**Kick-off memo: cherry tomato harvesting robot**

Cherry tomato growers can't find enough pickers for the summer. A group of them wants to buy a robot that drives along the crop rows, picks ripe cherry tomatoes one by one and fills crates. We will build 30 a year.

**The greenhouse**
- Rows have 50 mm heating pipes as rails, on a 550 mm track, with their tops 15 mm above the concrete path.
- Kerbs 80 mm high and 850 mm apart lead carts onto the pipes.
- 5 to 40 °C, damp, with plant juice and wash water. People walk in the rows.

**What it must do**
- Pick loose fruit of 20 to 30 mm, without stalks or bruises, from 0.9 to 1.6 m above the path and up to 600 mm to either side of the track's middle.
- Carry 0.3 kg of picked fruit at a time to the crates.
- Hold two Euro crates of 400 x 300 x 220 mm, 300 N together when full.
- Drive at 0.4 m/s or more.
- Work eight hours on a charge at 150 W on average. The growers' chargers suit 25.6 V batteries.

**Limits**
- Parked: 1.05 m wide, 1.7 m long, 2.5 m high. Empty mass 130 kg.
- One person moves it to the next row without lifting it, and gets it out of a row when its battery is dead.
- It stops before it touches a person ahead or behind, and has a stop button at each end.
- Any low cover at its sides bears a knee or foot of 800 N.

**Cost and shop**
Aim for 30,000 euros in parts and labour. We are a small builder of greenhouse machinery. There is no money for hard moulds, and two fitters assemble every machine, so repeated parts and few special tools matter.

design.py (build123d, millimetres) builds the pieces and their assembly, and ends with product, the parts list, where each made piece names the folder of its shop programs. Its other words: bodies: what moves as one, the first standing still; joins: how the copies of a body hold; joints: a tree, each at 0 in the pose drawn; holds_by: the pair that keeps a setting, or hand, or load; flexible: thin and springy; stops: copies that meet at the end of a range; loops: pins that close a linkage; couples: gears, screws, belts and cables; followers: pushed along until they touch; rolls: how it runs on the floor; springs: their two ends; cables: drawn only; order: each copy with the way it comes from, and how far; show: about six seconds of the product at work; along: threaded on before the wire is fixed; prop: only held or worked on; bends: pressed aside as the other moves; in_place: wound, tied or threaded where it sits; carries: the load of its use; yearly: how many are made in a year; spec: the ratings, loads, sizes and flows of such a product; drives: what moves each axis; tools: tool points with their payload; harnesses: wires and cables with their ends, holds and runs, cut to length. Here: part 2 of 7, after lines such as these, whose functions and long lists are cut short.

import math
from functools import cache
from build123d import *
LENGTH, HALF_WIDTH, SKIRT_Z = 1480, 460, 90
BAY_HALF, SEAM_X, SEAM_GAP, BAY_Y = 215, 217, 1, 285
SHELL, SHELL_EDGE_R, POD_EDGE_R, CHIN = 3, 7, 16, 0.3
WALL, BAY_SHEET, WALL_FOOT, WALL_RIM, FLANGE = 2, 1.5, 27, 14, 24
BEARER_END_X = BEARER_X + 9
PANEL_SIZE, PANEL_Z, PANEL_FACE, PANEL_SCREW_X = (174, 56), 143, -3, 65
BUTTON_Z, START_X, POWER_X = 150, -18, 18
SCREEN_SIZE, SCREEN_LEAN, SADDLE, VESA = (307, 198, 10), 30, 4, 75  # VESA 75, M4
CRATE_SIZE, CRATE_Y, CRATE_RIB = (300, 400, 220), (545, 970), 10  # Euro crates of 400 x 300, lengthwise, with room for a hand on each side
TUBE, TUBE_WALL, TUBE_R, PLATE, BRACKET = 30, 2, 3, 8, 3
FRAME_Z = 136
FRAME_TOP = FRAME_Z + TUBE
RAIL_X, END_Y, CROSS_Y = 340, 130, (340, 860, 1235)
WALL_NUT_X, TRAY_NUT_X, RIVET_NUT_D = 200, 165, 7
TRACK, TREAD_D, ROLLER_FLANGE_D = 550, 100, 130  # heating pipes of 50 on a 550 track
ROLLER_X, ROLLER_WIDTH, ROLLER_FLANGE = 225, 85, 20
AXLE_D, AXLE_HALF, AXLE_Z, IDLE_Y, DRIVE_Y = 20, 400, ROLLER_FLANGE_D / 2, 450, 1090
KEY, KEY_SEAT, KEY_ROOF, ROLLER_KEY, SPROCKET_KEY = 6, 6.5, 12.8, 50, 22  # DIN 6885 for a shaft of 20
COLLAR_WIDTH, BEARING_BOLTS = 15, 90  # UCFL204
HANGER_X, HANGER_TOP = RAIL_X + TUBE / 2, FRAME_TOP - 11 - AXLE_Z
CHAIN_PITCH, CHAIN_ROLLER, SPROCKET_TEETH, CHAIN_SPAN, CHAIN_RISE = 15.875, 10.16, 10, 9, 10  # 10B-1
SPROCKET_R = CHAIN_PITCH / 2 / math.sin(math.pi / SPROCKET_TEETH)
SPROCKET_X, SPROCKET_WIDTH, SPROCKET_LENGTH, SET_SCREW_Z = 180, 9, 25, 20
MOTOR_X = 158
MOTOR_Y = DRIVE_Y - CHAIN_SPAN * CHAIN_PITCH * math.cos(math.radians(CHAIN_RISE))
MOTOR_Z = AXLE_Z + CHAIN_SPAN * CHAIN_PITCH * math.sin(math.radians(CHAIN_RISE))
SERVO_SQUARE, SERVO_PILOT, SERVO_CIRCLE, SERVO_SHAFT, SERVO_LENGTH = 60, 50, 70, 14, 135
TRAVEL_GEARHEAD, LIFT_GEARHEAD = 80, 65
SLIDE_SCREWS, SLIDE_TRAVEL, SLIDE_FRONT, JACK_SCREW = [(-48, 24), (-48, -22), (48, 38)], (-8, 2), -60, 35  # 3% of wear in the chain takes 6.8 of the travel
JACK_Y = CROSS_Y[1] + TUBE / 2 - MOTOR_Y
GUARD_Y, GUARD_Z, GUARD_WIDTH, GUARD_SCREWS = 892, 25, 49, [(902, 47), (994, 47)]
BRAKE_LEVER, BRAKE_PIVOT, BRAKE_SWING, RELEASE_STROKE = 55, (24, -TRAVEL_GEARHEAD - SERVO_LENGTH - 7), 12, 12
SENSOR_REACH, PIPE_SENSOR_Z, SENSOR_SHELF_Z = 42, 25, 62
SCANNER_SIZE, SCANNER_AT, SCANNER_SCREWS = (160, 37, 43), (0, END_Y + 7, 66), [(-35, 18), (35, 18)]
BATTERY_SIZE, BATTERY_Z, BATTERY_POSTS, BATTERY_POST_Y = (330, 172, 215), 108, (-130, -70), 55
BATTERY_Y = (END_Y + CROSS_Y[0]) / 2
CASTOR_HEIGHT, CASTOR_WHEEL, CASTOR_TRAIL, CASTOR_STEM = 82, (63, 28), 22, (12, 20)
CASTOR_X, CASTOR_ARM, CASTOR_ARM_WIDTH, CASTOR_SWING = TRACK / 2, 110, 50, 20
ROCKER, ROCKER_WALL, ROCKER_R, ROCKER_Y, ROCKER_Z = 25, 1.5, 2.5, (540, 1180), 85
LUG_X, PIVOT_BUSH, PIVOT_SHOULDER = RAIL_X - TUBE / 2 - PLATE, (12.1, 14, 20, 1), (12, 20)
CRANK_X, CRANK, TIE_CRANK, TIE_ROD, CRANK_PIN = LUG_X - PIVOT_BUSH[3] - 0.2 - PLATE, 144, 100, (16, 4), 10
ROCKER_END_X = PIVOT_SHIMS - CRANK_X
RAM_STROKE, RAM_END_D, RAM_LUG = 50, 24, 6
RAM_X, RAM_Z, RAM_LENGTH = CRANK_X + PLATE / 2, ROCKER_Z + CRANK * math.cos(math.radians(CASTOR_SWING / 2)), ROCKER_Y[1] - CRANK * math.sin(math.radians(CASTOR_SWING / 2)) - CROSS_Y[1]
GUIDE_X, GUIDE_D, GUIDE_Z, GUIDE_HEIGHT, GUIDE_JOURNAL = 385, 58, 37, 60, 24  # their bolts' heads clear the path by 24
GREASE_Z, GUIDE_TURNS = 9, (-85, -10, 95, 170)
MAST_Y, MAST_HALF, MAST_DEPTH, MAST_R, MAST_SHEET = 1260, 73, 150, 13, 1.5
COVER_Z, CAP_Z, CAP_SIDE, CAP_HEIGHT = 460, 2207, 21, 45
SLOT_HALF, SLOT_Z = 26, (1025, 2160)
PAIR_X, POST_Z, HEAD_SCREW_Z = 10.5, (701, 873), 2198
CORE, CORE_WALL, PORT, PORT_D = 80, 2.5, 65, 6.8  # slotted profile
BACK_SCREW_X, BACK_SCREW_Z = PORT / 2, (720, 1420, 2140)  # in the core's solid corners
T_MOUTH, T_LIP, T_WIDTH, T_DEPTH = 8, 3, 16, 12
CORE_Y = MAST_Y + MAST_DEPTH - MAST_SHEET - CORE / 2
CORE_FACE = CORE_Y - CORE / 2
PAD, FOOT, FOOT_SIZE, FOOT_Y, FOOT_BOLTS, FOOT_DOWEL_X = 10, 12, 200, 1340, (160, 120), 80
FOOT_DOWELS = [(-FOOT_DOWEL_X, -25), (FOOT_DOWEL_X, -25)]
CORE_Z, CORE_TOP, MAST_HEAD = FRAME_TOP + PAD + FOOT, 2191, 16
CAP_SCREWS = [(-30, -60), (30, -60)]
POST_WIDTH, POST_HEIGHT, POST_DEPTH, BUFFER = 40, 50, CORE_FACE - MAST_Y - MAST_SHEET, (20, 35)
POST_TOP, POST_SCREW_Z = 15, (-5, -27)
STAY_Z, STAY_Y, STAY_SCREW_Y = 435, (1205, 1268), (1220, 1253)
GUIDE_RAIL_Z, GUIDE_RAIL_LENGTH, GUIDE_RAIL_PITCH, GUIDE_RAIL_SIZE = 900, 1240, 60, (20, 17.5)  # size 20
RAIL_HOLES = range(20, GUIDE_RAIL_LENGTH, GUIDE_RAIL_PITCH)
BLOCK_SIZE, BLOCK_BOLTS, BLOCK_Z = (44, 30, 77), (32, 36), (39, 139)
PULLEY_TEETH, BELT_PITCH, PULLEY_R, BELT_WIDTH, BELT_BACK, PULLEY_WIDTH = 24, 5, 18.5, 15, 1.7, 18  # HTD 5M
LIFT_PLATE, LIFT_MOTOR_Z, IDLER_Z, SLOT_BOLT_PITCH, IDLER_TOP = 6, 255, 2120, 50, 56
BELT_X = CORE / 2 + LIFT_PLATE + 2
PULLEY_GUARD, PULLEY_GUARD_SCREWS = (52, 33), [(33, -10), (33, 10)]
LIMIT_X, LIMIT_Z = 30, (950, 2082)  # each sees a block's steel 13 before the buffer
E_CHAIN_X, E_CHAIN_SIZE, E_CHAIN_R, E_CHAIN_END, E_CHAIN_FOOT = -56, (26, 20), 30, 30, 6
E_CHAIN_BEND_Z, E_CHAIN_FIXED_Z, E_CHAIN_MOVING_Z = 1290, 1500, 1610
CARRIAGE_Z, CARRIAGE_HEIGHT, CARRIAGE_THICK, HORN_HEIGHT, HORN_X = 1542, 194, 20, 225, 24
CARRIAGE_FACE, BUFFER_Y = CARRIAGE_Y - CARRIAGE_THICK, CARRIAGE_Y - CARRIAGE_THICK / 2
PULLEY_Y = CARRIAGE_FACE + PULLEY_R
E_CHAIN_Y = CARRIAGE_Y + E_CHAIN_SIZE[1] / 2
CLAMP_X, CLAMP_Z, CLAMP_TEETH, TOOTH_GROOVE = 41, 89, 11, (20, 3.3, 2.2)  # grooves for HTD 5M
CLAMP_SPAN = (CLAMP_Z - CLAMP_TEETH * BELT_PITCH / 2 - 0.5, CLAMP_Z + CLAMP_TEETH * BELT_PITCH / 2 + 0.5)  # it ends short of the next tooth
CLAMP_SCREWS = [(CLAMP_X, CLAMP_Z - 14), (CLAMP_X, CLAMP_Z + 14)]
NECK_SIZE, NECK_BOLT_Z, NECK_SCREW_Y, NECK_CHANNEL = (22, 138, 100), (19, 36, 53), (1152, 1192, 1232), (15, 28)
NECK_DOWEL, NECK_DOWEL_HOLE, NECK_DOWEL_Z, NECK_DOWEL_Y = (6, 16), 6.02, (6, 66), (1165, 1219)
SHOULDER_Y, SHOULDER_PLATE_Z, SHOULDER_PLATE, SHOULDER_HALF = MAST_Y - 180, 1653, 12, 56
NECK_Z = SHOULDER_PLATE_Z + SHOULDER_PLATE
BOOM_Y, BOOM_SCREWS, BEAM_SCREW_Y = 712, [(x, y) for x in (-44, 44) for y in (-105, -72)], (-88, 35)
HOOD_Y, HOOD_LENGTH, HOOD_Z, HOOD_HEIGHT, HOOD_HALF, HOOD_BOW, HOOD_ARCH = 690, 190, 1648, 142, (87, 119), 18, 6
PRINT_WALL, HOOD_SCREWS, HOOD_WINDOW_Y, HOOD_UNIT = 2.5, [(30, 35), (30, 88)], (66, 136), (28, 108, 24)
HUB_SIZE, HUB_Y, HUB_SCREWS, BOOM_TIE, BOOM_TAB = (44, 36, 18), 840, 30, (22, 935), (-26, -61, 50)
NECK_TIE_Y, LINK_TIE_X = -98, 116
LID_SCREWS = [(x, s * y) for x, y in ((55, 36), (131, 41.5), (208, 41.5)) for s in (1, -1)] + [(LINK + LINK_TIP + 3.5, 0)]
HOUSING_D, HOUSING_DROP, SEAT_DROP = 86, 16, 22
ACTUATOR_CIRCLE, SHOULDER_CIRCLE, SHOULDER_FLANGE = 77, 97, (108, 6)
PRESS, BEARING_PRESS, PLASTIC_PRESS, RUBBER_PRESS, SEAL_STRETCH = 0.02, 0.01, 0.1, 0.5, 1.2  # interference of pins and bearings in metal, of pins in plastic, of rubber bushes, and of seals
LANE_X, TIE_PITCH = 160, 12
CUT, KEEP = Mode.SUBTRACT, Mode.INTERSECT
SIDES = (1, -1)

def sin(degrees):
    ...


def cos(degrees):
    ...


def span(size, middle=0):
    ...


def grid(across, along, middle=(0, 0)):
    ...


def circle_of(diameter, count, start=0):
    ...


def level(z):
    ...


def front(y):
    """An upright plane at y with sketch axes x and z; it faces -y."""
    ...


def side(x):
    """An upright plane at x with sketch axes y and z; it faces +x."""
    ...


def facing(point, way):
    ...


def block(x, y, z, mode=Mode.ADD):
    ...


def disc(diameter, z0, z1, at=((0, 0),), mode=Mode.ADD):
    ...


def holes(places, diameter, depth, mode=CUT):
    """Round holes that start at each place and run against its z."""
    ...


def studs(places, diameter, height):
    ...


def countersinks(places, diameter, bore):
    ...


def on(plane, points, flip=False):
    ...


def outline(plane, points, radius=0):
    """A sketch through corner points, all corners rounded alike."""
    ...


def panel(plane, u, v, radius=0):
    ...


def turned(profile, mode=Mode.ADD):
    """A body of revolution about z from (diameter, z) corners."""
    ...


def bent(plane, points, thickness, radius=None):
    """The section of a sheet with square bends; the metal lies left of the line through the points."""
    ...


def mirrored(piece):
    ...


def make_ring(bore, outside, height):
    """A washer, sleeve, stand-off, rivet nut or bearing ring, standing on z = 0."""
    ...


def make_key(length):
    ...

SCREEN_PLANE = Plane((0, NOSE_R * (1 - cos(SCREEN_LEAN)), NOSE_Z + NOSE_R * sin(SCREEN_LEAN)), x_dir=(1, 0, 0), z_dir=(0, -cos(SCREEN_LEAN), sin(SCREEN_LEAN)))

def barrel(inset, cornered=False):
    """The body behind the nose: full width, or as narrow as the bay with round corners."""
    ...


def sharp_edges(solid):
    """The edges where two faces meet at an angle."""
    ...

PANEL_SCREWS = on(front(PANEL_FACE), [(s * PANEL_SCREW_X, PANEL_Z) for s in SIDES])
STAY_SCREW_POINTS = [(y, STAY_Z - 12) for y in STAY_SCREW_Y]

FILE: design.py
@cache
def make_button_backing():
    """Takes the button plate's screws behind the skin."""
    with BuildPart() as part:
        extrude(panel(front(17), span(2 * PANEL_SCREW_X + 16), span(58, BUTTON_Z - 2), 10), 17)
        extrude(panel(front(17), span(2 * PANEL_SCREW_X - 12), span(46, BUTTON_Z - 2), 6), 17, mode=CUT)
        add(barrel(SHELL), mode=KEEP)
        holes(PANEL_SCREWS, 2.8, 22)
    return part.part


@cache
def make_edge_trim():
    """Clips on a window's sill or the bay's rim, under a cable."""
    with BuildPart() as part:
        extrude(panel(Plane.XZ, span(BAY_SHEET + 3), (-7, 1.5), 1), 40, both=True)
        block(span(BAY_SHEET), span(80), (-7, 0), CUT)
    return part.part


@cache
def make_screen_saddle():
    with BuildPart() as part:
        extrude(panel(level(SADDLE), span(VESA + 25), span(VESA + 25), 10), -12)
        extrude(panel(level(SADDLE), span(VESA - 18), span(VESA - 18), 10), -12, mode=CUT)
        add(SCREEN_PLANE.to_local_coords(barrel(0)), mode=CUT)
        disc(4.8, -12, SADDLE, grid(VESA, VESA), CUT)
    return part.part


@cache
def make_screen_backing():
    with BuildPart() as part:
        extrude(panel(level(-11), span(VESA + 25), span(VESA + 25), 10), 12)
        extrude(panel(level(-11), span(VESA - 18), span(VESA - 18), 10), 12, mode=CUT)
        add(SCREEN_PLANE.to_local_coords(barrel(SHELL)), mode=KEEP)
        disc(4.8, -12, SADDLE, grid(VESA, VESA), CUT)
    return part.part


SCREEN_GLASS = (span(294), span(165, 10))
SCREEN_PORT = (SCREEN_SIZE[0] / 2, -SCREEN_SIZE[1] / 2 + 20, SCREEN_SIZE[2] / 2)


@cache
def make_screen():
    wide, high, thick = SCREEN_SIZE
    with BuildPart() as part:
        extrude(panel(Plane.XY, span(wide), span(high), 6), thick)
        chamfer(part.faces().sort_by(Axis.Z)[-1].edges(), 1)
        block(*[(a - 1, b + 1) for a, b in SCREEN_GLASS], (thick - 2, thick), CUT)
        disc(4, 0, 6.5, grid(VESA, VESA), CUT)
        block((wide / 2 - 6.5, wide / 2), span(8.4, SCREEN_PORT[1]), span(2.6, SCREEN_PORT[2]), CUT)  # USB-C
    return part.part


@cache
def make_screen_glass():
    with BuildPart() as part:
        block(*SCREEN_GLASS, (SCREEN_SIZE[2] - 2, SCREEN_SIZE[2] - 0.5))
    return part.part


@cache
def make_screen_plug():
    """An angled USB-C plug; its lead leaves along +y."""
    with BuildPart() as part:
        extrude(panel(level(-3.5), (0, 13), (-8, 20), 3), 7)
        block((-6.5, 0), span(8.4), span(2.6))
    return part.part


@cache
def make_crate():
    wide, deep, high = CRATE_SIZE
    with BuildPart() as part:
        extrude(panel(Plane.XY, span(wide - 2 * CRATE_RIB), span(deep - 2 * CRATE_RIB), 10), high)
        for z in (12, high - 22, high - 3):
            extrude(panel(level(z), span(wide), span(deep), 16), 3)
        extrude(panel(level(2.5), span(wide - 2 * CRATE_RIB - 4), span(deep - 2 * CRATE_RIB - 4), 8), high, mode=CUT)
        for plane in (Plane.YZ, Plane.XZ):
            extrude(panel(plane, span(100), span(30, high - 45), 12), deep, both=True, mode=CUT)
        with Locations(*[(0, 36 * k, 85) for k in range(-4, 5)]):
            Box(wide, 10, 110, mode=CUT)
    return part.part


# ---- Frame and running gear
def square_tube(plane, length):
    extrude(panel(plane, span(TUBE), span(TUBE), TUBE_R), length / 2, both=True)
    extrude(panel(plane, span(TUBE - 2 * TUBE_WALL), span(TUBE - 2 * TUBE_WALL), TUBE_R - TUBE_WALL), length / 2, both=True, mode=CUT)


@cache
def make_side_rail():
    with BuildPart() as part:
        square_tube(Plane.XZ, LENGTH - 2 * END_Y - TUBE)
        holes(on(level(-TUBE / 2), [(0, 0)], True), 5, TUBE_WALL + 1)  # vent and drain
    return part.part


@cache
def make_end_tube():
    with BuildPart() as part:
        square_tube(Plane.YZ, 2 * GUIDE_X + 40)
        holes(on(level(TUBE / 2), [(x, 0) for x in (-BEARER_END_X, 0, BEARER_END_X)]), RIVET_NUT_D, TUBE_WALL + 1)
    return part.part


@cache
def make_cross_tube():
    with BuildPart() as part:
        square_tube(Plane.YZ, 2 * RAIL_X - TUBE)
        holes(on(level(TUBE / 2), [(x, 0) for x in (-WALL_NUT_X, -TRAY_NUT_X, 0, TRAY_NUT_X, WALL_NUT_X)]), RIVET_NUT_D, TUBE_WALL + 1)
    return part.part


@cache
def make_axle_hanger():
    with BuildPart() as part:
        extrude(outline(Plane.XY, [(-58, -14), (58, -14), (58, 14), (35, HANGER_TOP), (-35, HANGER_TOP), (-58, 14)], 8), PAD)
        extrude(outline(Plane.XY, [(-32, 28), (32, 28), (22, 62), (-22, 62)], 8), PAD, mode=CUT)
        extrude(panel(Plane.XY, span(26), (-50, 13), 12), PAD, mode=CUT)
        disc(10, 0, PAD, [(x, 0) for x in span(BEARING_BOLTS)], CUT)
    return part.part


@cache
def make_rocker_lug():
    """Each pair is drilled and reamed in line after welding, as the rocker's two ends are tapped."""
    with BuildPart() as part:
        extrude(outline(Plane.XY, [(-15, -15), (15, -15), (22, FRAME_TOP - 7 - ROCKER_Z), (-22, FRAME_TOP - 7 - ROCKER_Z)], 5), PLATE)
        disc(PIVOT_BUSH[1] - PRESS, 0, PLATE, mode=CUT)
    return part.part


@cache
def make_ram_lug():
    """Saddles a cross tube."""
    top = FRAME_TOP - RAM_Z
    with BuildPart() as part:
        extrude(outline(Plane.XY, [(-11, 11), (11, 11), (11, -14), (27, top + 6), (27, top - 22), (-27, top - 22), (-27, top + 6)], 4), RAM_LUG)
        block(span(TUBE), (top - TUBE, top), (0, RAM_LUG), CUT)
        disc(CRANK_PIN + 0.1, 0, RAM_LUG, mode=CUT)
    return part.part


@cache
def make_rocker_tube():
    with BuildPart() as part:
        extrude(panel(side(ROCKER_END_X), span(ROCKER), span(ROCKER), ROCKER_R), CRANK_X - ROCKER_END_X)
        extrude(panel(side(ROCKER_END_X), span(ROCKER - 2 * ROCKER_WALL), span(ROCKER - 2 * ROCKER_WALL), ROCKER_R - ROCKER_WALL), CRANK_X - ROCKER_END_X, mode=CUT)
    return part.part


@cache
def make_rocker_end():
    with BuildPart() as part:
        extrude(panel(Plane.XY, span(ROCKER + 8), span(ROCKER + 8), 6), PLATE)
        disc(10, 0, PLATE, mode=CUT)
    return part.part


@cache
def make_rocker_crank():
    with BuildPart() as part:
        extrude(outline(Plane.XY, [(-19, -18), (19, -18), (11, CRANK + 12), (-11, CRANK + 12)], 8), PLATE)
        for d, y in ((10, 0), (8, TIE_CRANK), (CRANK_PIN + 0.1, CRANK)):
            disc(d, 0, PLATE, [(0, y)], CUT)
    return part.part


@cache
def make_castor_arm():
    """A channel that butts on the rocker tube; the castor's stem is at its origin."""
    half, root = CASTOR_ARM_WIDTH / 2, ROCKER / 2 - CASTOR_ARM
    with BuildPart() as part:
        extrude(bent(front(root), [(-half, ROCKER), (-half, 0), (half, 0), (half, ROCKER)], BRACKET), root - half)
        extrude(outline(Plane.YZ, [(root + 20, ROCKER), (half, ROCKER), (half, 16), (-35, 16)]), half, both=True, mode=CUT)
        disc(CASTOR_STEM[0] + 0.5, 0, BRACKET, mode=CUT)
    return part.part


@cache
def make_tie_rod():
    ends = [(0, 0), (ROCKER_Y[1] - ROCKER_Y[0], 0)]
    with BuildPart() as part:
        block((0, ends[1][0]), span(TIE_ROD[0]), (0, TIE_ROD[1]))
        disc(TIE_ROD[0] + 8, 0, TIE_ROD[1], ends)
        disc(CRANK_PIN + 0.1, 0, TIE_ROD[1], ends, CUT)
    return part.part


@cache
def make_pivot_bush():
    bore, outside, flange, thick = PIVOT_BUSH
    with BuildPart() as part:
        turned([(bore, -thick), (flange, -thick), (flange, 0), (outside, 0), (outside, PLATE), (bore, PLATE)])
    return part.part


def ram_fork(z, way, slot):
    """A slotted end of the linear actuator, with its pin at z."""
    disc(RAM_END_D, *sorted((z + 11 * way, z - 24 * way)))
    block(span(slot + 0.3), span(RAM_END_D), (z + 11 * way, z - 17 * way), CUT)
    holes(on(side(RAM_END_D / 2), [(0, z)]), CRANK_PIN + 0.1, RAM_END_D)


@cache
def make_ram():
    """A linear actuator along z from its rear pin, with its motor beside the tube; without power, a 6 mm key in the gearbox's back winds it."""
    with BuildPart() as part:
        ram_fork(0, -1, RAM_LUG)
        extrude(panel(level(24), (-60, 19), span(40), 18), 40)
        disc(38, 64, 150, [(-40, 0)])
        extrude(outline(Plane((-40, 0, 24)), circle_of(6 / cos(30), 6)), 8, mode=CUT)
        disc(32, 64, RAM_LENGTH - 26)
        disc(20.1, RAM_LENGTH - 130, RAM_LENGTH, mode=CUT)
    return part.part


@cache
def make_ram_rod():
    with BuildPart() as part:
        ram_fork(RAM_LENGTH, 1, PLATE)
        disc(20, RAM_LENGTH - 130, RAM_LENGTH - 24)
    return part.part


@cache
def make_scanner_plate():
    with BuildPart() as part:
        extrude(panel(front(0), span(94), (6, FRAME_Z - SCANNER_AT[2]), 3), -BRACKET)
        holes(on(front(0), SCANNER_SCREWS), 5.5, BRACKET)
    return part.part


@cache
def make_scanner():
    """Looks out under the skirt, along the row."""
    wide, deep, high = SCANNER_SIZE
    with BuildPart() as part:
        extrude(outline(Plane.XY, [(-wide / 2, 0), (-wide / 2, -20), (-wide / 4, -deep), (wide / 4, -deep), (wide / 2, -20), (wide / 2, 0)], 4), high)
        block(span(wide - 10), (-deep, 1 - deep), (5, 22), CUT)
        holes(on(front(0), SCANNER_SCREWS, True), 5, 9)
    return part.part


@cache
def make_mast_pad():
    with BuildPart() as part:
        extrude(panel(Plane.XY, span(FOOT_SIZE), (CROSS_Y[2] - FOOT_Y, 80), 10), PAD)
        extrude(panel(Plane.XY, span(128), (-80, 58), 15), PAD, mode=CUT)
        disc(10, 0, PAD, grid(*FOOT_BOLTS), CUT)
        disc(6 - PRESS, 0, PAD, FOOT_DOWELS, CUT)
    return part.part


SERVO_BOLTS = circle_of(SERVO_CIRCLE, 4, 45)


@cache
def make_motor_plate():
    """Butts on a cross tube; the motor enters its fork from below."""
    top, low, half = FRAME_TOP - 6 - MOTOR_Z, GUARD_SCREWS[0][1] - 9 - MOTOR_Z, SERVO_SQUARE / 2 + 2
    ahead, behind = SLIDE_TRAVEL[0] - half, SLIDE_TRAVEL[1] + half
    with BuildPart() as part:
        extrude(outline(Plane.XY, [(JACK_Y, top), (JACK_Y, -22), (-58, low), (58, low), (58, 50), (-20, top)]), -PLATE)
        extrude(panel(Plane.XY, (ahead, behind), (low - 10, half), 4), -PLATE, mode=CUT)
        disc(6, -PLATE, 0, SLIDE_SCREWS, CUT)
        disc(4, -PLATE, 0, [(y - MOTOR_Y, z - MOTOR_Z) for y, z in GUARD_SCREWS], CUT)
    return part.part


@cache
def make_jack_lug():
    """Hangs under the cross tube, braces the motor plate and takes the jack screw's head."""
    top = FRAME_Z - MOTOR_Z
    with BuildPart() as part:
        extrude(outline(Plane.XY, [(10, -12), (10, top), (-40, top), (-20, -12)]), PLATE)
        disc(6, 0, PLATE, mode=CUT)
    return part.part


@cache
def slide_blank():
    with BuildPart() as part:
        extrude(outline(Plane.XY, [(SLIDE_FRONT, -34), (34, -34), (34, 14), (67, 28), (67, 50), (30, 50), (10, 36), (SLIDE_FRONT, 36)], 5), PLATE)
        with BuildSketch():
            with Locations(*[(u - sum(SLIDE_TRAVEL) / 2, v) for u, v in SLIDE_SCREWS]):
                SlotCenterToCenter(SLIDE_TRAVEL[1] - SLIDE_TRAVEL[0], 6.8)
            with Locations((SLIDE_FRONT + 18, 0)):
                RectangleRounded(18, 12, 2)
        extrude(amount=PLATE, mode=CUT)
        disc(SERVO_PILOT + 0.3, 0, PLATE, mode=CUT)
        disc(5.5, 0, PLATE, SERVO_BOLTS, CUT)
    return part.part


@cache
def make_motor_slide():
    """Carries the travel motor. The jack screw draws it forward to tension the chain, and three screws outside the chain's runs clamp it."""
    with BuildPart() as part:
        add(slide_blank())
        holes(on(side(SLIDE_FRONT), [(0, PLATE / 2)], True), 5, 12)
    return part.part


@cache
def make_chain_guard():
    x = MOTOR_X
    with BuildPart() as part:
        extrude(bent(front(GUARD_Y), [(x, 53), (x, GUARD_Z), (x + GUARD_WIDTH, GUARD_Z), (x + GUARD_WIDTH, 41)], WALL), GUARD_Y - DRIVE_Y - 40)
        holes(on(side(x + WALL), GUARD_SCREWS), 4.5, WALL)
    return part.part


@cache
def make_sensor_bracket():
    y = SENSOR_REACH - TUBE / 2
    with BuildPart() as part:
        extrude(bent(Plane.YZ, [(-18, 0), (y, 0), (y, FRAME_TOP - 9 - SENSOR_SHELF_Z)], BRACKET), 18, both=True)
        disc(18.5, 0, BRACKET, mode=CUT)
    return part.part


@cache
def make_pipe_sensor():
    with BuildPart() as part:
        turned([(0, 0), (16.5, 0), (16.5, 10), (18, 10), (18, 52), (12, 52), (12, 56), (0, 56)])
    return part.part


@cache
def make_tube_plug():
    bore = TUBE - 2 * TUBE_WALL
    with BuildPart() as part:
        extrude(panel(Plane.XY, span(TUBE), span(TUBE), TUBE_R), 3)
        extrude(panel(Plane.XY, span(bore - 3), span(bore - 3), 2), -12)
        for z in (-4, -7.5, -11):
            extrude(panel(level(z), span(bore + PLASTIC_PRESS), span(bore + PLASTIC_PRESS), TUBE_R), -1)
        extrude(panel(Plane.XY, span(bore - 7), span(bore - 7), 1), -12, mode=CUT)
    return part.part


@cache
def make_guide_post():
    top = FRAME_Z - GUIDE_Z
    with BuildPart() as part:
        turned([(16, 0), (GUIDE_JOURNAL - 2.2, 0), (GUIDE_JOURNAL - 0.2, 1), (GUIDE_JOURNAL - 0.2, GUIDE_HEIGHT + 0.6), (28, GUIDE_HEIGHT + 0.6), (28, top - 3), (22, top), (0, top), (0, 42), (16, 42)])
    return part.part


GREASE_HOLE = front(-GUIDE_D / 2).location * Pos(0, GREASE_Z)


@cache
def make_guide_roller():
    """A screw in its side shuts the grease hole."""
    with BuildPart() as part:
        turned([(GUIDE_JOURNAL, 0), (GUIDE_D - 5, 0), (GUIDE_D, 2.5), (GUIDE_D, GUIDE_HEIGHT - 2.5), (GUIDE_D - 5, GUIDE_HEIGHT), (GUIDE_JOURNAL, GUIDE_HEIGHT)])
        holes([GREASE_HOLE], 3, GUIDE_D / 2)
    return part.part


@cache
def make_battery_tray():
    half_y, half_x = (CROSS_Y[0] - END_Y - TUBE) / 2, BATTERY_SIZE[0] / 2 + 2 * WALL
    with BuildPart() as part:
        extrude(bent(Plane.YZ, [(-half_y, 50), (-half_y, 0), (half_y, 0), (half_y, 50)], WALL), half_x - 3 * WALL, both=True)
        extrude(bent(Plane.XZ, [(-half_x, 22), (-half_x, 0), (half_x, 0), (half_x, 22)], WALL), half_y - 20, both=True)
        for s in SIDES:
            extrude(panel(Plane.XY, span(115, s * 75), span(110), 15), WALL, mode=CUT)
    return part.part


STRAP_HALF, STRAP_TOP, STRAP_WIDTH = BATTERY_SIZE[1] / 2 + WALL, BATTERY_Z + BATTERY_SIZE[2] - FRAME_TOP, 30
STRAP_LINE = [(-STRAP_HALF - 26, 0), (-STRAP_HALF, 0), (-STRAP_HALF, STRAP_TOP), (STRAP_HALF, STRAP_TOP), (STRAP_HALF, 0), (STRAP_HALF + 26, 0)]


@cache
def make_battery_strap():
    with BuildPart() as part:
        extrude(bent(Plane.YZ, STRAP_LINE, WALL), STRAP_WIDTH / 2, both=True)
        disc(6.5, 0, WALL, [(0, y - BATTERY_Y) for y in (END_Y, CROSS_Y[0])], CUT)
    return part.part


ROLLER_MIDDLE = ROLLER_X + ROLLER_WIDTH / 2
KEYWAYS = [(-ROLLER_MIDDLE, ROLLER_KEY), (ROLLER_MIDDLE, ROLLER_KEY), (SPROCKET_X + SPROCKET_LENGTH / 2, SPROCKET_KEY)]


@cache
def make_axle():
    """Bright bar, h9 as drawn."""
    with BuildPart() as part:
        Cylinder(AXLE_D / 2, 2 * AXLE_HALF, rotation=(0, 90, 0))
        chamfer(part.edges().filter_by(GeomType.CIRCLE), 1)
        for x, length in KEYWAYS:
            add(make_key(length).moved(Pos(x, 0, 0)), mode=CUT)
    return part.part


@cache
def make_rail_roller():
    with BuildPart() as part:
        turned([(AXLE_D + 0.1, 0), (ROLLER_FLANGE_D - 4, 0), (ROLLER_FLANGE_D, 2), (ROLLER_FLANGE_D, ROLLER_FLANGE), (TREAD_D, ROLLER_FLANGE + 7), (TREAD_D, ROLLER_WIDTH - 2), (TREAD_D - 4, ROLLER_WIDTH), (AXLE_D + 0.1, ROLLER_WIDTH)])
        block((0, KEY_ROOF), span(KEY + 0.06), (0, ROLLER_WIDTH), CUT)
        disc(20, 0, ROLLER_WIDTH, circle_of(60, 6, 30), CUT)
    return part.part


@cache
def make_shaft_collar():
    with BuildPart() as part:
        add(make_ring(AXLE_D, 40, COLLAR_WIDTH))
        block((0, 21), span(1.6), (0, COLLAR_WIDTH), CUT)
        holes(on(front(-20), [(14.5, COLLAR_WIDTH / 2)]), 9, 15)
        studs(on(front(2), [(14.5, COLLAR_WIDTH / 2)]), 5, 7)
        studs(on(front(-5), [(14.5, COLLAR_WIDTH / 2)]), 8.4, 5)
    return part.part


@cache
def make_flange_housing():
    with BuildPart() as part:
        with BuildSketch():
            Circle(30)
            Polygon((-50, -10), (-13, -27), (13, -27), (50, -10), (50, 10), (13, 27), (-13, 27), (-50, 10), align=None)
            with Locations(*[(x, 0) for x in span(BEARING_BOLTS)]):
                Circle(11.5)
        extrude(amount=11)
        disc(57, 11, 25.5)
        disc(29.2, 0, 26, mode=CUT)
        disc(12, 0, 11, [(x, 0) for x in span(BEARING_BOLTS)], CUT)
    return part.part


@cache
def make_flange_ring():
    with BuildPart() as part:
        add(make_ring(AXLE_D, 29.1, 31))
        holes(on(front(-15), [(0, 27)]), 6, 15)
    return part.part


@cache
def make_castor_top():
    with BuildPart() as part:
        turned([(0, -16), (22, -16), (22, -14), (14, -14), (14, -7), (46, -7), (46, -3), (36, 0), (CASTOR_STEM[0], 0), CASTOR_STEM, (0, CASTOR_STEM[1])])
    return part.part


@cache
def make_castor_fork():
    axle, half = (CASTOR_TRAIL, CASTOR_WHEEL[0] / 2 - CASTOR_HEIGHT), CASTOR_WHEEL[1] / 2 + 2
    with BuildPart() as part:
        extrude(outline(Plane.YZ, [(-14, -9), (14, -9), (axle[0] + 12, axle[1] - 10), (axle[0] - 12, axle[1] - 10), (-14, -22)], 4), half + 2.5, both=True)
        block(span(2 * half), span(200), (-CASTOR_HEIGHT, -13.9), CUT)
        disc(48, -13.9, -7)
        disc(14.1, -14, -7, mode=CUT)
        studs(on(side(-half - 5), [axle]), 10, 2 * half + 10)
    return part.part


@cache
def make_castor_wheel():
    d, half = CASTOR_WHEEL[0], CASTOR_WHEEL[1] / 2
    flank = [(10.1, half + 1.9), (22, half + 1.9), (26, half - 6), (d - 22, half - 6), (d - 16, half), (d - 6, half), (d, half - 5)]
    with BuildPart() as part:
        turned([*flank, *[(a, -z) for a, z in flank[::-1]]])
    return part.part


def servo_sockets(gearhead):
    """The power socket and the encoder's."""
    return [(0, SERVO_SQUARE / 2 + 14, z - gearhead - SERVO_LENGTH) for z in (60, 25)]


@cache
def make_geared_servo(gearhead):
    """A 60 mm servo motor with brake and encoder behind a planetary gearhead; its flange is at z = 0."""
    with BuildPart() as part:
        extrude(panel(Plane.XY, span(SERVO_SQUARE), span(SERVO_SQUARE), 3), -14)
        disc(SERVO_SQUARE - 2, -gearhead, -14)
        extrude(panel(level(12 - gearhead), span(SERVO_SQUARE), span(SERVO_SQUARE), 8), 13 - SERVO_LENGTH)
        disc(SERVO_SQUARE - 6, -gearhead - SERVO_LENGTH, -gearhead)
        disc(SERVO_PILOT, 0, 3)
        for at, d in zip(servo_sockets(gearhead), (18, 13)):
            holes([facing(at, (0, 1, 0))], d, 18, Mode.ADD)
        disc(17.1, -20, 3, mode=CUT)
        disc(5, -13, 0, SERVO_BOLTS, CUT)
    return part.part


SHEATH_STOP = (0, BRAKE_PIVOT[0] + BRAKE_LEVER, BRAKE_PIVOT[1] - 25)


@cache
def make_travel_motor():
    """Its brake has a hand release: a fork on its back carries the lever, and the stop for the cable's sheath."""
    (y, z), (_, top, stop) = BRAKE_PIVOT, SHEATH_STOP
    with BuildPart() as part:
        add(make_geared_servo(TRAVEL_GEARHEAD))
        for s in SIDES:
            block((s * 3.1, s * 6), (y - 10, y + 5), (stop, -TRAVEL_GEARHEAD - SERVO_LENGTH))
        block(span(12), (y - 10, top + 6), (stop, stop + 3))
        studs(on(side(-6), [(y, z)]), 4, 12)
        disc(2.5, stop, stop + 3, [(0, top)], CUT)
    return part.part


@cache
def make_brake_lever():
    with BuildPart() as part:
        with BuildSketch():
            SlotCenterPoint((BRAKE_LEVER / 2, 0), (BRAKE_LEVER, 0), 9)
            Circle(2.05, mode=CUT)
        extrude(amount=3, both=True)
    return part.part


@cache
def make_servo_shaft(length):
    with BuildPart() as part:
        turned([(0, -19.9), (17, -19.9), (17, 5), (SERVO_SHAFT, 5), (SERVO_SHAFT, length - 1), (SERVO_SHAFT - 2, length), (0, length)])
        block((0, 9), span(5), (length - 24, length - 2))
    return part.part


@cache
def make_sprocket(bore, key, roof):
    with BuildPart() as part:
        disc(2 * SPROCKET_R + 5, 0, SPROCKET_WIDTH)
        disc(CHAIN_ROLLER + 0.1, 0, SPROCKET_WIDTH, circle_of(2 * SPROCKET_R, SPROCKET_TEETH, 90), CUT)
        with BuildSketch():
            with PolarLocations(SPROCKET_R, SPROCKET_TEETH, 90):
                Polygon((-2.5, -4.3), (4, -8), (4, 8), (-2.5, 4.3), align=None)
        extrude(amount=SPROCKET_WIDTH, mode=CUT)
        disc(33, SPROCKET_WIDTH, SPROCKET_LENGTH)
        disc(bore, 0, SPROCKET_LENGTH, mode=CUT)
        block((0, roof), span(key), (0, SPROCKET_LENGTH), CUT)
        holes(on(front(-20), [(0, SET_SCREW_Z)]), 5, 20)
    return part.part


@cache
def make_roller_chain():
    """28 links, round sprockets at the origin and along +x."""
    run, wrap = CHAIN_SPAN * CHAIN_PITCH, circle_of(2 * SPROCKET_R, SPROCKET_TEETH, 90)[1:5]
    pins = [(k * CHAIN_PITCH, s * SPROCKET_R) for k in range(CHAIN_SPAN + 1) for s in SIDES] + wrap + [(run - x, y) for x, y in wrap]
    with BuildPart() as part:
        with BuildSketch(level(-3.3), level(SPROCKET_WIDTH + 0.3)):
            with Locations((run / 2, 0)):
                SlotCenterToCenter(run, 2 * SPROCKET_R + 14)
                SlotCenterToCenter(run, 2 * SPROCKET_R - 14, mode=CUT)
        extrude(amount=3)
        disc(CHAIN_ROLLER, -0.3, SPROCKET_WIDTH + 0.3, pins)
    return part.part


# ---- Mast
PORTS = grid(PORT, PORT)


@cache
def core_section():
    half = CORE / 2
    with BuildSketch() as section:
        RectangleRounded(CORE, CORE, 3)
        with BuildSketch(mode=CUT) as void:
            Rectangle(CORE - 2 * CORE_WALL, CORE - 2 * CORE_WALL)
            with PolarLocations(half, 4):
                Rectangle(2 * (T_DEPTH + 2), T_WIDTH + 4, mode=CUT)
            with Locations(*PORTS):
                Rectangle(12.5, 12.5, mode=CUT)
            fillet(void.vertices(), 3)
        with PolarLocations(half - (T_LIP + T_DEPTH) / 2, 4):
            Rectangle(T_DEPTH - T_LIP, T_WIDTH, mode=CUT)
        with PolarLocations(half, 4):
            Rectangle(T_DEPTH, T_MOUTH, mode=CUT)
        with Locations(*PORTS):
            Circle(PORT_D / 2, mode=CUT)
    return section.sketch


LIMIT_SCREW_POINTS = [(LIMIT_X + 2.5, z + dz) for z in LIMIT_Z for dz in (-8, 8)]
BACK_SCREW_POINTS = [(s * BACK_SCREW_X, z) for s in SIDES for z in BACK_SCREW_Z]

@cache
def make_mast_core():
    length = CORE_TOP - CORE_Z
    with BuildPart() as part:
        extrude(core_section(), length)
        disc(8, 0, 22, PORTS, CUT)
        disc(8, length - 22, length, PORTS, CUT)
        holes(on(front(CORE / 2), [(x, z - CORE_Z) for x, z in BACK_SCREW_POINTS], True), 4, 7)
        holes(on(front(-CORE / 2), [(x, z - CORE_Z) for x, z in LIMIT_SCREW_POINTS]), 3, 7)
    return part.part


@cache
def make_mast_foot():
    ports = grid(PORT, PORT, (0, CORE_Y - FOOT_Y))
    with BuildPart() as part:
        extrude(panel(Plane.XY, span(FOOT_SIZE), span(FOOT_SIZE), 20), FOOT)
        extrude(panel(Plane.XY, span(90), (-80, -35), 15), FOOT, mode=CUT)
        disc(11, 0, FOOT, grid(*FOOT_BOLTS), CUT)
        disc(6.1, 0, FOOT, FOOT_DOWELS, CUT)
        disc(8.5, 0, FOOT, ports, CUT)
        countersinks(on(Plane.XY, ports, True), 17.92, 8.5)
    return part.part


@cache
def make_mast_head():
    half, y0 = MAST_HALF - MAST_SHEET - 0.3, -CORE / 2 - POST_DEPTH
    with BuildPart() as part:
        extrude(panel(Plane.XY, (-half, half), (y0, CORE / 2), MAST_R), MAST_HEAD)
        disc(9, 0, MAST_HEAD, PORTS, CUT)
        disc(4, 0, MAST_HEAD, CAP_SCREWS, CUT)
        disc(6, 0, MAST_HEAD, [(HORN_X, BUFFER_Y - CORE_Y)], CUT)
        disc(44, 0, MAST_HEAD, mode=CUT)
        disc(4.5, 0, MAST_HEAD, [((CORE + LIFT_PLATE) / 2, PULLEY_Y - CORE_Y)], CUT)
        holes(on(front(y0), [(s * PAIR_X, HEAD_SCREW_Z - CORE_TOP) for s in SIDES]), 4, 13)
    return part.part


@cache
def make_cover_post():
    """Stands on the core's face; takes a pair of cover screws, the upper post the lift's lower buffer, and the lowest the mast's stay."""
    with BuildPart() as part:
        block(span(POST_WIDTH), (-POST_DEPTH, 0), (POST_TOP - POST_HEIGHT, POST_TOP))
        holes(on(front(-POST_DEPTH), [(0, z) for z in POST_SCREW_Z]), 11, POST_DEPTH - 20)
        holes(on(front(-20), [(0, z) for z in POST_SCREW_Z]), 6.6, 20)
        holes(on(front(-POST_DEPTH), [(s * PAIR_X, 0) for s in SIDES]), 4, 13)
        holes(on(level(POST_TOP), [(0, BUFFER_Y - CORE_FACE)]), 6, 20)
    return part.part


@cache
def make_mast_stay():
    """Ties the mast to both bay walls, which carry its pitching moment along the frame."""
    half = BAY_HALF - BAY_SHEET
    with BuildPart() as part:
        extrude(bent(front(STAY_Y[0]), [(half, WALL - FLANGE), (half, WALL), (-half, WALL), (-half, WALL - FLANGE)], WALL), STAY_Y[0] - STAY_Y[1])
        extrude(outline(Plane.XY, [(-44, STAY_Y[1] - 8), (44, STAY_Y[1] - 8), (POST_WIDTH / 2, BUFFER_Y + 14), (-POST_WIDTH / 2, BUFFER_Y + 14)], 3), WALL)
        disc(6.6, 0, WALL, [(0, BUFFER_Y)], CUT)
        holes(on(side(half), [(y, z - STAY_Z) for y, z in STAY_SCREW_POINTS]), 5.4, 2 * half)
    return part.part


@cache
def make_buffer():
    with BuildPart() as part:
        turned([(0, -10), (6, -10), (6, 0), (BUFFER[0], 0), (BUFFER[0], BUFFER[1] - 8), (BUFFER[0] - 6, BUFFER[1]), (0, BUFFER[1])])
    return part.part


@cache
def make_right_mast_cover():
    gap = SEAM_GAP / 2
    with BuildPart() as part:
        extrude(bent(level(COVER_Z), [(gap, 0), (MAST_HALF, 0), (MAST_HALF, MAST_DEPTH), (gap, MAST_DEPTH)], MAST_SHEET, MAST_R - MAST_SHEET), CAP_Z - COVER_Z - gap)
        extrude(panel(front(0), span(2 * SLOT_HALF), SLOT_Z, 4), -MAST_SHEET, mode=CUT)
        holes(on(front(0), [(PAIR_X, z) for z in (*POST_Z, HEAD_SCREW_Z)]), 5, MAST_SHEET)
        holes(on(front(MAST_DEPTH - MAST_SHEET), [(BACK_SCREW_X, z) for z in BACK_SCREW_Z]), 5, MAST_SHEET)
    return part.part


@cache
def make_left_mast_cover():
    return mirrored(make_right_mast_cover())


def cap_body(inset):
    half = MAST_HALF - inset
    with BuildPart() as part:
        with BuildSketch(front(inset)):
            with BuildLine():
                ThreePointArc((half, CAP_SIDE + 6 - inset), (0, CAP_HEIGHT - inset), (-half, CAP_SIDE + 6 - inset))
                Polyline((-half, CAP_SIDE + 6 - inset), (-half, 0), (half, 0), (half, CAP_SIDE + 6 - inset))
            make_face()
        extrude(amount=MAST_DEPTH - 2 * inset, dir=(0, 1, 0))
        fillet([e for e in part.edges() if e.center().Z > 1], MAST_R - inset)
    return part.part


@cache
def make_mast_cap():
    bosses = [(x, y + CORE_Y - MAST_Y) for x, y in CAP_SCREWS]
    with BuildPart() as part:
        add(cap_body(0))
        add(cap_body(PRINT_WALL), mode=CUT)
        disc(13, 0, CAP_HEIGHT - 4.4, bosses)
        disc(8, 4, CAP_HEIGHT, bosses, CUT)
        disc(4.8, 0, 4, bosses, CUT)
    return part.part


@cache
def make_slot_brush(hand):  # the bristles are drawn as one strip
    """A strip brush behind one edge of the slot; its bristles part round the carriage's neck, and press on its flank."""
    z0, z1, part_x = SLOT_Z[0] - 8, SLOT_Z[1] + 8, NECK_SIZE[0] / 2 - 0.3
    parted = [(0.1, NECK_Z - 20), (part_x, NECK_Z), (part_x, NECK_Z + NECK_SIZE[2]), (0.1, NECK_Z + NECK_SIZE[2] + 20)]
    with BuildPart() as part:
        extrude(outline(front(0), [(hand * x, z) for x, z in [(SLOT_HALF + 12, z0), (0.1, z0), *parted, (0.1, z1), (SLOT_HALF + 12, z1)]]), -1.5)
    return part.part


@cache
def make_guide_rail():
    wide, high = GUIDE_RAIL_SIZE
    flank = [(wide / 2, 0), (wide / 2, -4), (wide / 2 - 3, -7), (wide / 2 - 3, -10), (wide / 2, -13), (wide / 2, 2 - high), (wide / 2 - 2, -high)]
    with BuildPart() as part:
        extrude(outline(Plane.XY, [*flank, *[(-x, y) for x, y in flank[::-1]]]), GUIDE_RAIL_LENGTH)
        holes(on(front(-high), [(0, z) for z in RAIL_HOLES]), 9.5, 8.5)
        holes(on(front(-high), [(0, z) for z in RAIL_HOLES]), 6, high)
    return part.part


@cache
def make_guide_block():
    (wide, high, long), (rail, top) = BLOCK_SIZE, GUIDE_RAIL_SIZE
    flank = [(rail / 2 + 0.05, 0), (rail / 2 + 0.05, -4.1), (rail / 2 - 2.9, -7.1), (rail / 2 - 2.9, -10), (rail / 2 + 0.05, -12.95), (rail / 2 + 0.05, -top - 0.05)]
    with BuildPart() as part:
        block(span(wide), (-high, -4.6), span(51))
        block(span(wide - 1), (0.6 - high, -4.6), span(long))
        extrude(outline(Plane.XY, [*flank, *[(-x, y) for x, y in flank[::-1]]]), long, both=True, mode=CUT)
        holes(on(front(-high), grid(*BLOCK_BOLTS)), 5, 7)
    return part.part


@cache
def make_nut_bar():
    with BuildPart() as part:
        block(span(T_WIDTH - 1), (T_LIP, T_LIP + 6), (0, GUIDE_RAIL_LENGTH))
        holes(on(front(T_LIP), [(0, z) for z in RAIL_HOLES]), 5, 6)
    return part.part


SLOT_REACH = CORE_Y - PULLEY_Y
MOTOR_SLOT_BOLTS, IDLER_SLOT_BOLTS = [(SLOT_REACH, k * SLOT_BOLT_PITCH) for k in (-1, 0, 1)], [(SLOT_REACH, z) for z in span(SLOT_BOLT_PITCH)]


@cache
def make_lift_motor_plate():
    edge = [(-35, 36), (35, 36), (SLOT_REACH - 16, SLOT_BOLT_PITCH + 12), (SLOT_REACH + 20, SLOT_BOLT_PITCH + 12)]
    with BuildPart() as part:
        extrude(outline(Plane.XY, [*edge, *[(x, -y) for x, y in edge[::-1]]], 6), LIFT_PLATE)
        disc(SERVO_PILOT + 0.3, 0, LIFT_PLATE, mode=CUT)
        disc(5.5, 0, LIFT_PLATE, SERVO_BOLTS, CUT)
        countersinks(on(level(LIFT_PLATE), SERVO_BOLTS), 11.2, 5.5)
        disc(6.6, 0, LIFT_PLATE, MOTOR_SLOT_BOLTS, CUT)
        disc(4, 0, LIFT_PLATE, PULLEY_GUARD_SCREWS, CUT)
    return part.part


@cache
def make_pulley_guard():
    """Shuts in the lift pulley; the belt leaves by two slits."""
    wide, high = PULLEY_GUARD
    with BuildPart() as part:
        extrude(panel(Plane.XY, span(wide), span(wide), 6), high)
        extrude(panel(Plane.XY, (0, PULLEY_GUARD_SCREWS[0][0] + 6), span(34), 4), PRINT_WALL)
        extrude(panel(Plane.XY, span(wide - 2 * PRINT_WALL), span(wide - 2 * PRINT_WALL), 6 - PRINT_WALL), high - PRINT_WALL, mode=CUT)
        for s in SIDES:
            block(span(8, s * PULLEY_R), (0, wide), (0, PULLEY_WIDTH + 2), CUT)
        disc(4.8, 0, PRINT_WALL, PULLEY_GUARD_SCREWS, CUT)
    return part.part


def idler_blank():
    half = SLOT_BOLT_PITCH / 2 + 12
    with BuildPart() as part:
        extrude(outline(Plane.XY, [(-15, -15), (45, -half), (SLOT_REACH + 20, -half), (SLOT_REACH + 20, half), (45, half), (12, IDLER_TOP), (-15, IDLER_TOP)], 6), LIFT_PLATE)
        extrude(panel(Plane.XY, span(12), (IDLER_TOP - 28, IDLER_TOP - 9), 3), LIFT_PLATE, mode=CUT)
        disc(6.6, 0, LIFT_PLATE, IDLER_SLOT_BOLTS, CUT)
    return part.part


@cache
def make_idler_plate():
    """A screw from the mast head draws it up the core's slot, until each run of the belt has 250 N."""
    with BuildPart() as part:
        add(idler_blank())
        disc(6, 0, LIFT_PLATE, mode=CUT)
        holes(on(front(IDLER_TOP), [(0, LIFT_PLATE / 2)], True), 4, 10)
    return part.part


def toothed_rim():
    disc(2 * PULLEY_R, 0, PULLEY_WIDTH)
    disc(3.2, 0, PULLEY_WIDTH, circle_of(2 * PULLEY_R - 1.1, PULLEY_TEETH), CUT)
    for z in (0, PULLEY_WIDTH - 1):
        disc(2 * PULLEY_R + 5, z, z + 1)


@cache
def make_lift_pulley():
    with BuildPart() as part:
        toothed_rim()
        disc(28, PULLEY_WIDTH, PULLEY_WIDTH + 10)
        disc(SERVO_SHAFT, 0, PULLEY_WIDTH + 10, mode=CUT)
        block((0, 9.3), span(5), (0, PULLEY_WIDTH + 10), CUT)
        holes(on(front(-20), [(0, PULLEY_WIDTH + 5)]), 5, 20)
    return part.part


@cache
def make_idler_pulley():
    with BuildPart() as part:
        toothed_rim()
        disc(13.1, 0, PULLEY_WIDTH, mode=CUT)
    return part.part


@cache
def make_belt(centres, diameter, thickness, width):  # the lift belt's teeth are left out
    """An endless belt round wheels at the origin and along +x."""
    with BuildPart() as part:
        with BuildSketch():
            with Locations((centres / 2, 0)):
                SlotCenterToCenter(centres, diameter + 2 * thickness)
                SlotCenterToCenter(centres, diameter, mode=CUT)
        extrude(amount=width)
    return part.part


@cache
def make_limit_switch():
    with BuildPart() as part:
        block((-6, 7), (-8, 0), span(28))
        block((-6, -1), (-14, -8), span(28))
        holes(on(front(-8), [(2.5, -8), (2.5, 8)]), 3.4, 8)
    return part.part


E_CHAIN_BACK = E_CHAIN_Y + 2 * E_CHAIN_R + E_CHAIN_SIZE[1] / 2


def chain_loop(half_height):
    """The side view of the energy chain about the middle of its bend."""
    with BuildSketch(Plane.YZ) as sketch:
        Circle(E_CHAIN_R + half_height)
        Circle(E_CHAIN_R - half_height, mode=CUT)
        Rectangle(200, 100, align=(Align.CENTER, Align.MIN), mode=CUT)
        for s, z in ((-1, E_CHAIN_MOVING_Z + 0.3), (1, E_CHAIN_FIXED_Z)):  # the last link enters the moving end, where it is pinned
            with Locations((s * E_CHAIN_R, 0)):
                Rectangle(2 * half_height, z - E_CHAIN_BEND_Z, align=(Align.CENTER, Align.MIN))
    return sketch.sketch


@cache
def make_energy_chain():
    wide, high = E_CHAIN_SIZE
    with BuildPart() as part:
        extrude(chain_loop(high / 2 - 0.5), wide / 2, both=True)
        extrude(chain_loop(high / 2 - 2), wide / 2 - 1.5, both=True, mode=CUT)
        with Locations(*[(0, s * E_CHAIN_R, z) for s, top in ((-1, E_CHAIN_MOVING_Z), (1, E_CHAIN_FIXED_Z)) for z in range(15, top - E_CHAIN_BEND_Z - 12, 30)]):
            Box(wide - 3, high, 18, mode=CUT)
    return part.part


@cache
def make_chain_end():
    """The end bracket of the energy chain; on the carriage it is screwed on by its foot."""
    wide, high = E_CHAIN_SIZE
    with BuildPart() as part:
        block(span(wide), (-E_CHAIN_FOOT, high), (0, E_CHAIN_END))
        block(span(wide - 14), (6, high - 2), (0, E_CHAIN_END), CUT)
        block(span(5), (3, 6), (E_CHAIN_END, E_CHAIN_END + 14))  # the tongue for a cable tie
        block(span(9), (3, 6), (E_CHAIN_END + 14, E_CHAIN_END + 16))
        holes(on(front(-E_CHAIN_FOOT), [(x, E_CHAIN_END / 2) for x in span(wide - 7)]), 3, E_CHAIN_FOOT + high)
    return part.part


CHAIN_END_SCREWS = [(x, E_CHAIN_END / 2) for x in span(E_CHAIN_SIZE[0] - 7, E_CHAIN_X)]


@cache
def make_chain_bracket():
    """A flange for the chain's fixed end, screwed to the core's left slot above it."""
    back = E_CHAIN_BACK - CORE_Y
    with BuildPart() as part:
        extrude(bent(Plane.XY, [(-CORE / 2, -12), (-CORE / 2, back + WALL), (E_CHAIN_X - 14, back + WALL)], WALL), 90)
        holes(on(front(back), CHAIN_END_SCREWS), 3.4, WALL)
        holes(on(side(-CORE / 2), [(0, z) for z in (50, 78)]), 6.6, WALL)
    return part.part


# ---- Carriage and hood
BLOCK_SCREW_POINTS = [p for z in BLOCK_Z for p in grid(*BLOCK_BOLTS, (0, z))]
NECK_BOLT_POINTS = [(0, NECK_Z - CARRIAGE_Z + z) for z in NECK_BOLT_Z]
NECK_DOWEL_POINTS = [(0, NECK_Z - CARRIAGE_Z + z) for z in NECK_DOWEL_Z]


@cache
def make_carriage_plate():
    """One wing is grooved for the belt's teeth, one takes the energy chain; the horn meets the upper buffer."""
    left, right, (low, high) = E_CHAIN_X - 14, BELT_X + BELT_WIDTH + 7, CLAMP_SPAN
    corners = [(-24, 0), (24, 0), (24, low), (right, low), (right, high), (HORN_X + 10, high), (HORN_X + 10, HORN_HEIGHT), (HORN_X - 10, HORN_HEIGHT), (HORN_X - 10, CARRIAGE_HEIGHT), (-24, CARRIAGE_HEIGHT), (-24, 98), (left, 98), (left, 68), (-24, 68)]
    with BuildPart() as part:
        extrude(outline(front(0), corners, 7), CARRIAGE_THICK)
        holes(on(front(-CARRIAGE_THICK), BLOCK_SCREW_POINTS), 5.5, CARRIAGE_THICK)
        holes(on(front(0), NECK_BOLT_POINTS, True), 9, CARRIAGE_THICK)
        holes(on(front(0), NECK_BOLT_POINTS, True), 15, 9)
        holes(on(front(0), NECK_DOWEL_POINTS, True), NECK_DOWEL_HOLE, CARRIAGE_THICK)
        holes(on(front(-CARRIAGE_THICK), CLAMP_SCREWS), 5, CARRIAGE_THICK)
        with BuildSketch(front(-CARRIAGE_THICK)):
            with Locations((BELT_X + BELT_WIDTH / 2, CLAMP_Z)):
                with GridLocations(1, BELT_PITCH, 1, CLAMP_TEETH):
                    SlotOverall(*TOOTH_GROOVE[:2])
        extrude(amount=-TOOTH_GROOVE[2], mode=CUT)
        block((left, E_CHAIN_X + 14), (-E_CHAIN_FOOT, 0), (0, CARRIAGE_HEIGHT), CUT)
        holes(on(front(0), [(x, z + E_CHAIN_MOVING_Z - CARRIAGE_Z) for x, z in CHAIN_END_SCREWS], True), 3.4, CARRIAGE_THICK)
    return part.part


@cache
def make_belt_clamp():
    """Presses on the belt's back and keeps its teeth in the carriage's grooves."""
    with BuildPart() as part:
        block((CLAMP_X - 12, BELT_X + BELT_WIDTH + 1), CLAMP_SPAN, (0, 8))
        block((BELT_X - 1, MAST_HALF), CLAMP_SPAN, (0, BELT_BACK - 0.2), CUT)
        disc(5.5, 0, 8, CLAMP_SCREWS, CUT)
    return part.part


@cache
def make_neck():
    """Reaches through the mast's slot; the cables lie in the channel along its top."""
    wide, long, high = NECK_SIZE
    with BuildPart() as part:
        block(span(wide), (-long, 0), (0, high))
        block(span(NECK_CHANNEL[0]), (-long, 0), (high - NECK_CHANNEL[1], high), CUT)
        block(span(wide), (-long, -40), (high - NECK_CHANNEL[1], high), CUT)
        holes(on(front(0), [(0, z) for z in NECK_BOLT_Z], True), 8, 21)
        holes(on(Plane.XY, [(0, y - CARRIAGE_FACE) for y in NECK_SCREW_Y], True), 6, 18)
        holes(on(front(0), [(0, z) for z in NECK_DOWEL_Z], True) + on(Plane.XY, [(0, y - CARRIAGE_FACE) for y in NECK_DOWEL_Y], True), NECK_DOWEL[0] - PRESS, 10)
        holes(on(side(wide / 2), [(y, 40) for y in (-52, -84, -116)]), 24, wide)
        holes(on(side(wide / 2), [(NECK_TIE_Y, high - NECK_CHANNEL[1] - 6)]), 5.5, wide)  # for a cable tie
    return part.part


SHOULDER_BOLTS = circle_of(SHOULDER_CIRCLE, 6)


@cache
def make_shoulder_plate():
    flank = [(SHOULDER_HALF, -120), (SHOULDER_HALF, 50), (26, MAST_Y - SHOULDER_Y - 12)]
    with BuildPart() as part:
        extrude(outline(Plane.XY, [*flank, *[(-x, y) for x, y in flank[::-1]]], 5), SHOULDER_PLATE)
        disc(HOUSING_D + 0.1, 0, SHOULDER_PLATE, mode=CUT)
        disc(4, 0, SHOULDER_PLATE, SHOULDER_BOLTS + BOOM_SCREWS, CUT)
        disc(12, 0, SHOULDER_PLATE, [(y, -x) for x, y in LID_SCREWS[:2]], CUT)  # for the driver, over the upper arm's lid
        disc(6.6, 0, SHOULDER_PLATE, [(0, y - SHOULDER_Y) for y in NECK_SCREW_Y], CUT)
        disc(NECK_DOWEL_HOLE, 0, SHOULDER_PLATE, [(0, y - SHOULDER_Y) for y in NECK_DOWEL_Y], CUT)
        for s in SIDES:
            holes(on(side(s * SHOULDER_HALF), [(y, SHOULDER_PLATE / 2) for y in BEAM_SCREW_Y], s < 0), 3, 11)
    return part.part


@cache
def make_camera_boom():
    """A channel; the arm's harness is tied to the tab at its root."""
    half, (tab_x, tab_y, tie_z) = SHOULDER_HALF - 1, BOOM_TAB
    with BuildPart() as part:
        extrude(bent(front(BOOM_Y - SHOULDER_Y), [(-half, 20), (-half, 0), (half, 0), (half, 20)], WALL), BOOM_Y - SHOULDER_Y - tab_y + 4)
        extrude(bent(side(tab_x), [(tab_y - 10, 0), (tab_y + WALL, 0), (tab_y + WALL, tie_z + 8)], WALL), 12, both=True)
        holes(on(front(tab_y), [(x, tie_z) for x in span(TIE_PITCH, tab_x)]), 5, WALL)
        disc(3.4, 0, WALL, [(x, HUB_Y - SHOULDER_Y) for x in span(HUB_SCREWS)], CUT)
        disc(4.5, 0, WALL, BOOM_SCREWS, CUT)
        disc(5.4, 0, WALL, [(s * x, y + HOOD_Y - SHOULDER_Y) for s in SIDES for x, y in HOOD_SCREWS], CUT)
        disc(5, 0, WALL, [(x, BOOM_TIE[1] - SHOULDER_Y) for x in span(TIE_PITCH, BOOM_TIE[0])], CUT)
    return part.part


HOOD_LEAN = math.degrees(math.atan((HOOD_HALF[1] - HOOD_HALF[0]) / (HOOD_HEIGHT - HOOD_ARCH)))
HOOD_FLANK = Plane((sum(HOOD_HALF) / 2, 0, (HOOD_HEIGHT - HOOD_ARCH) / 2), x_dir=(0, 1, 0), z_dir=(cos(HOOD_LEAN), 0, -sin(HOOD_LEAN)))
HOOD_WINDOWS = on(HOOD_FLANK, [(y, 0) for y in HOOD_WINDOW_Y])
UNIT_EARS, EAR_DEPTH = [(s * (HOOD_UNIT[0] / 2 + 6), 0) for s in SIDES], 10


@cache
def hood_body(inset):
    low, high, eave = HOOD_HALF[0] - 0.8 * inset, HOOD_HALF[1] - 1.25 * inset, HOOD_HEIGHT - HOOD_ARCH - inset
    with BuildPart() as part:
        with BuildSketch(front(-1)):
            with BuildLine():
                ThreePointArc((high, eave), (0, HOOD_HEIGHT - inset), (-high, eave))
                Polyline((-high, eave), (-low, inset), (low, inset), (high, eave))
            make_face()
        extrude(amount=HOOD_LENGTH + 1 - inset, dir=(0, 1, 0))
        with BuildSketch():
            bow = HOOD_HALF[1] ** 2 / (2 * HOOD_BOW)
            with Locations((0, bow)):
                Circle(bow - inset)
        extrude(amount=HOOD_HEIGHT + 1, mode=KEEP)
        fillet(sharp_edges(part.part), 7 - inset)
    return part.part
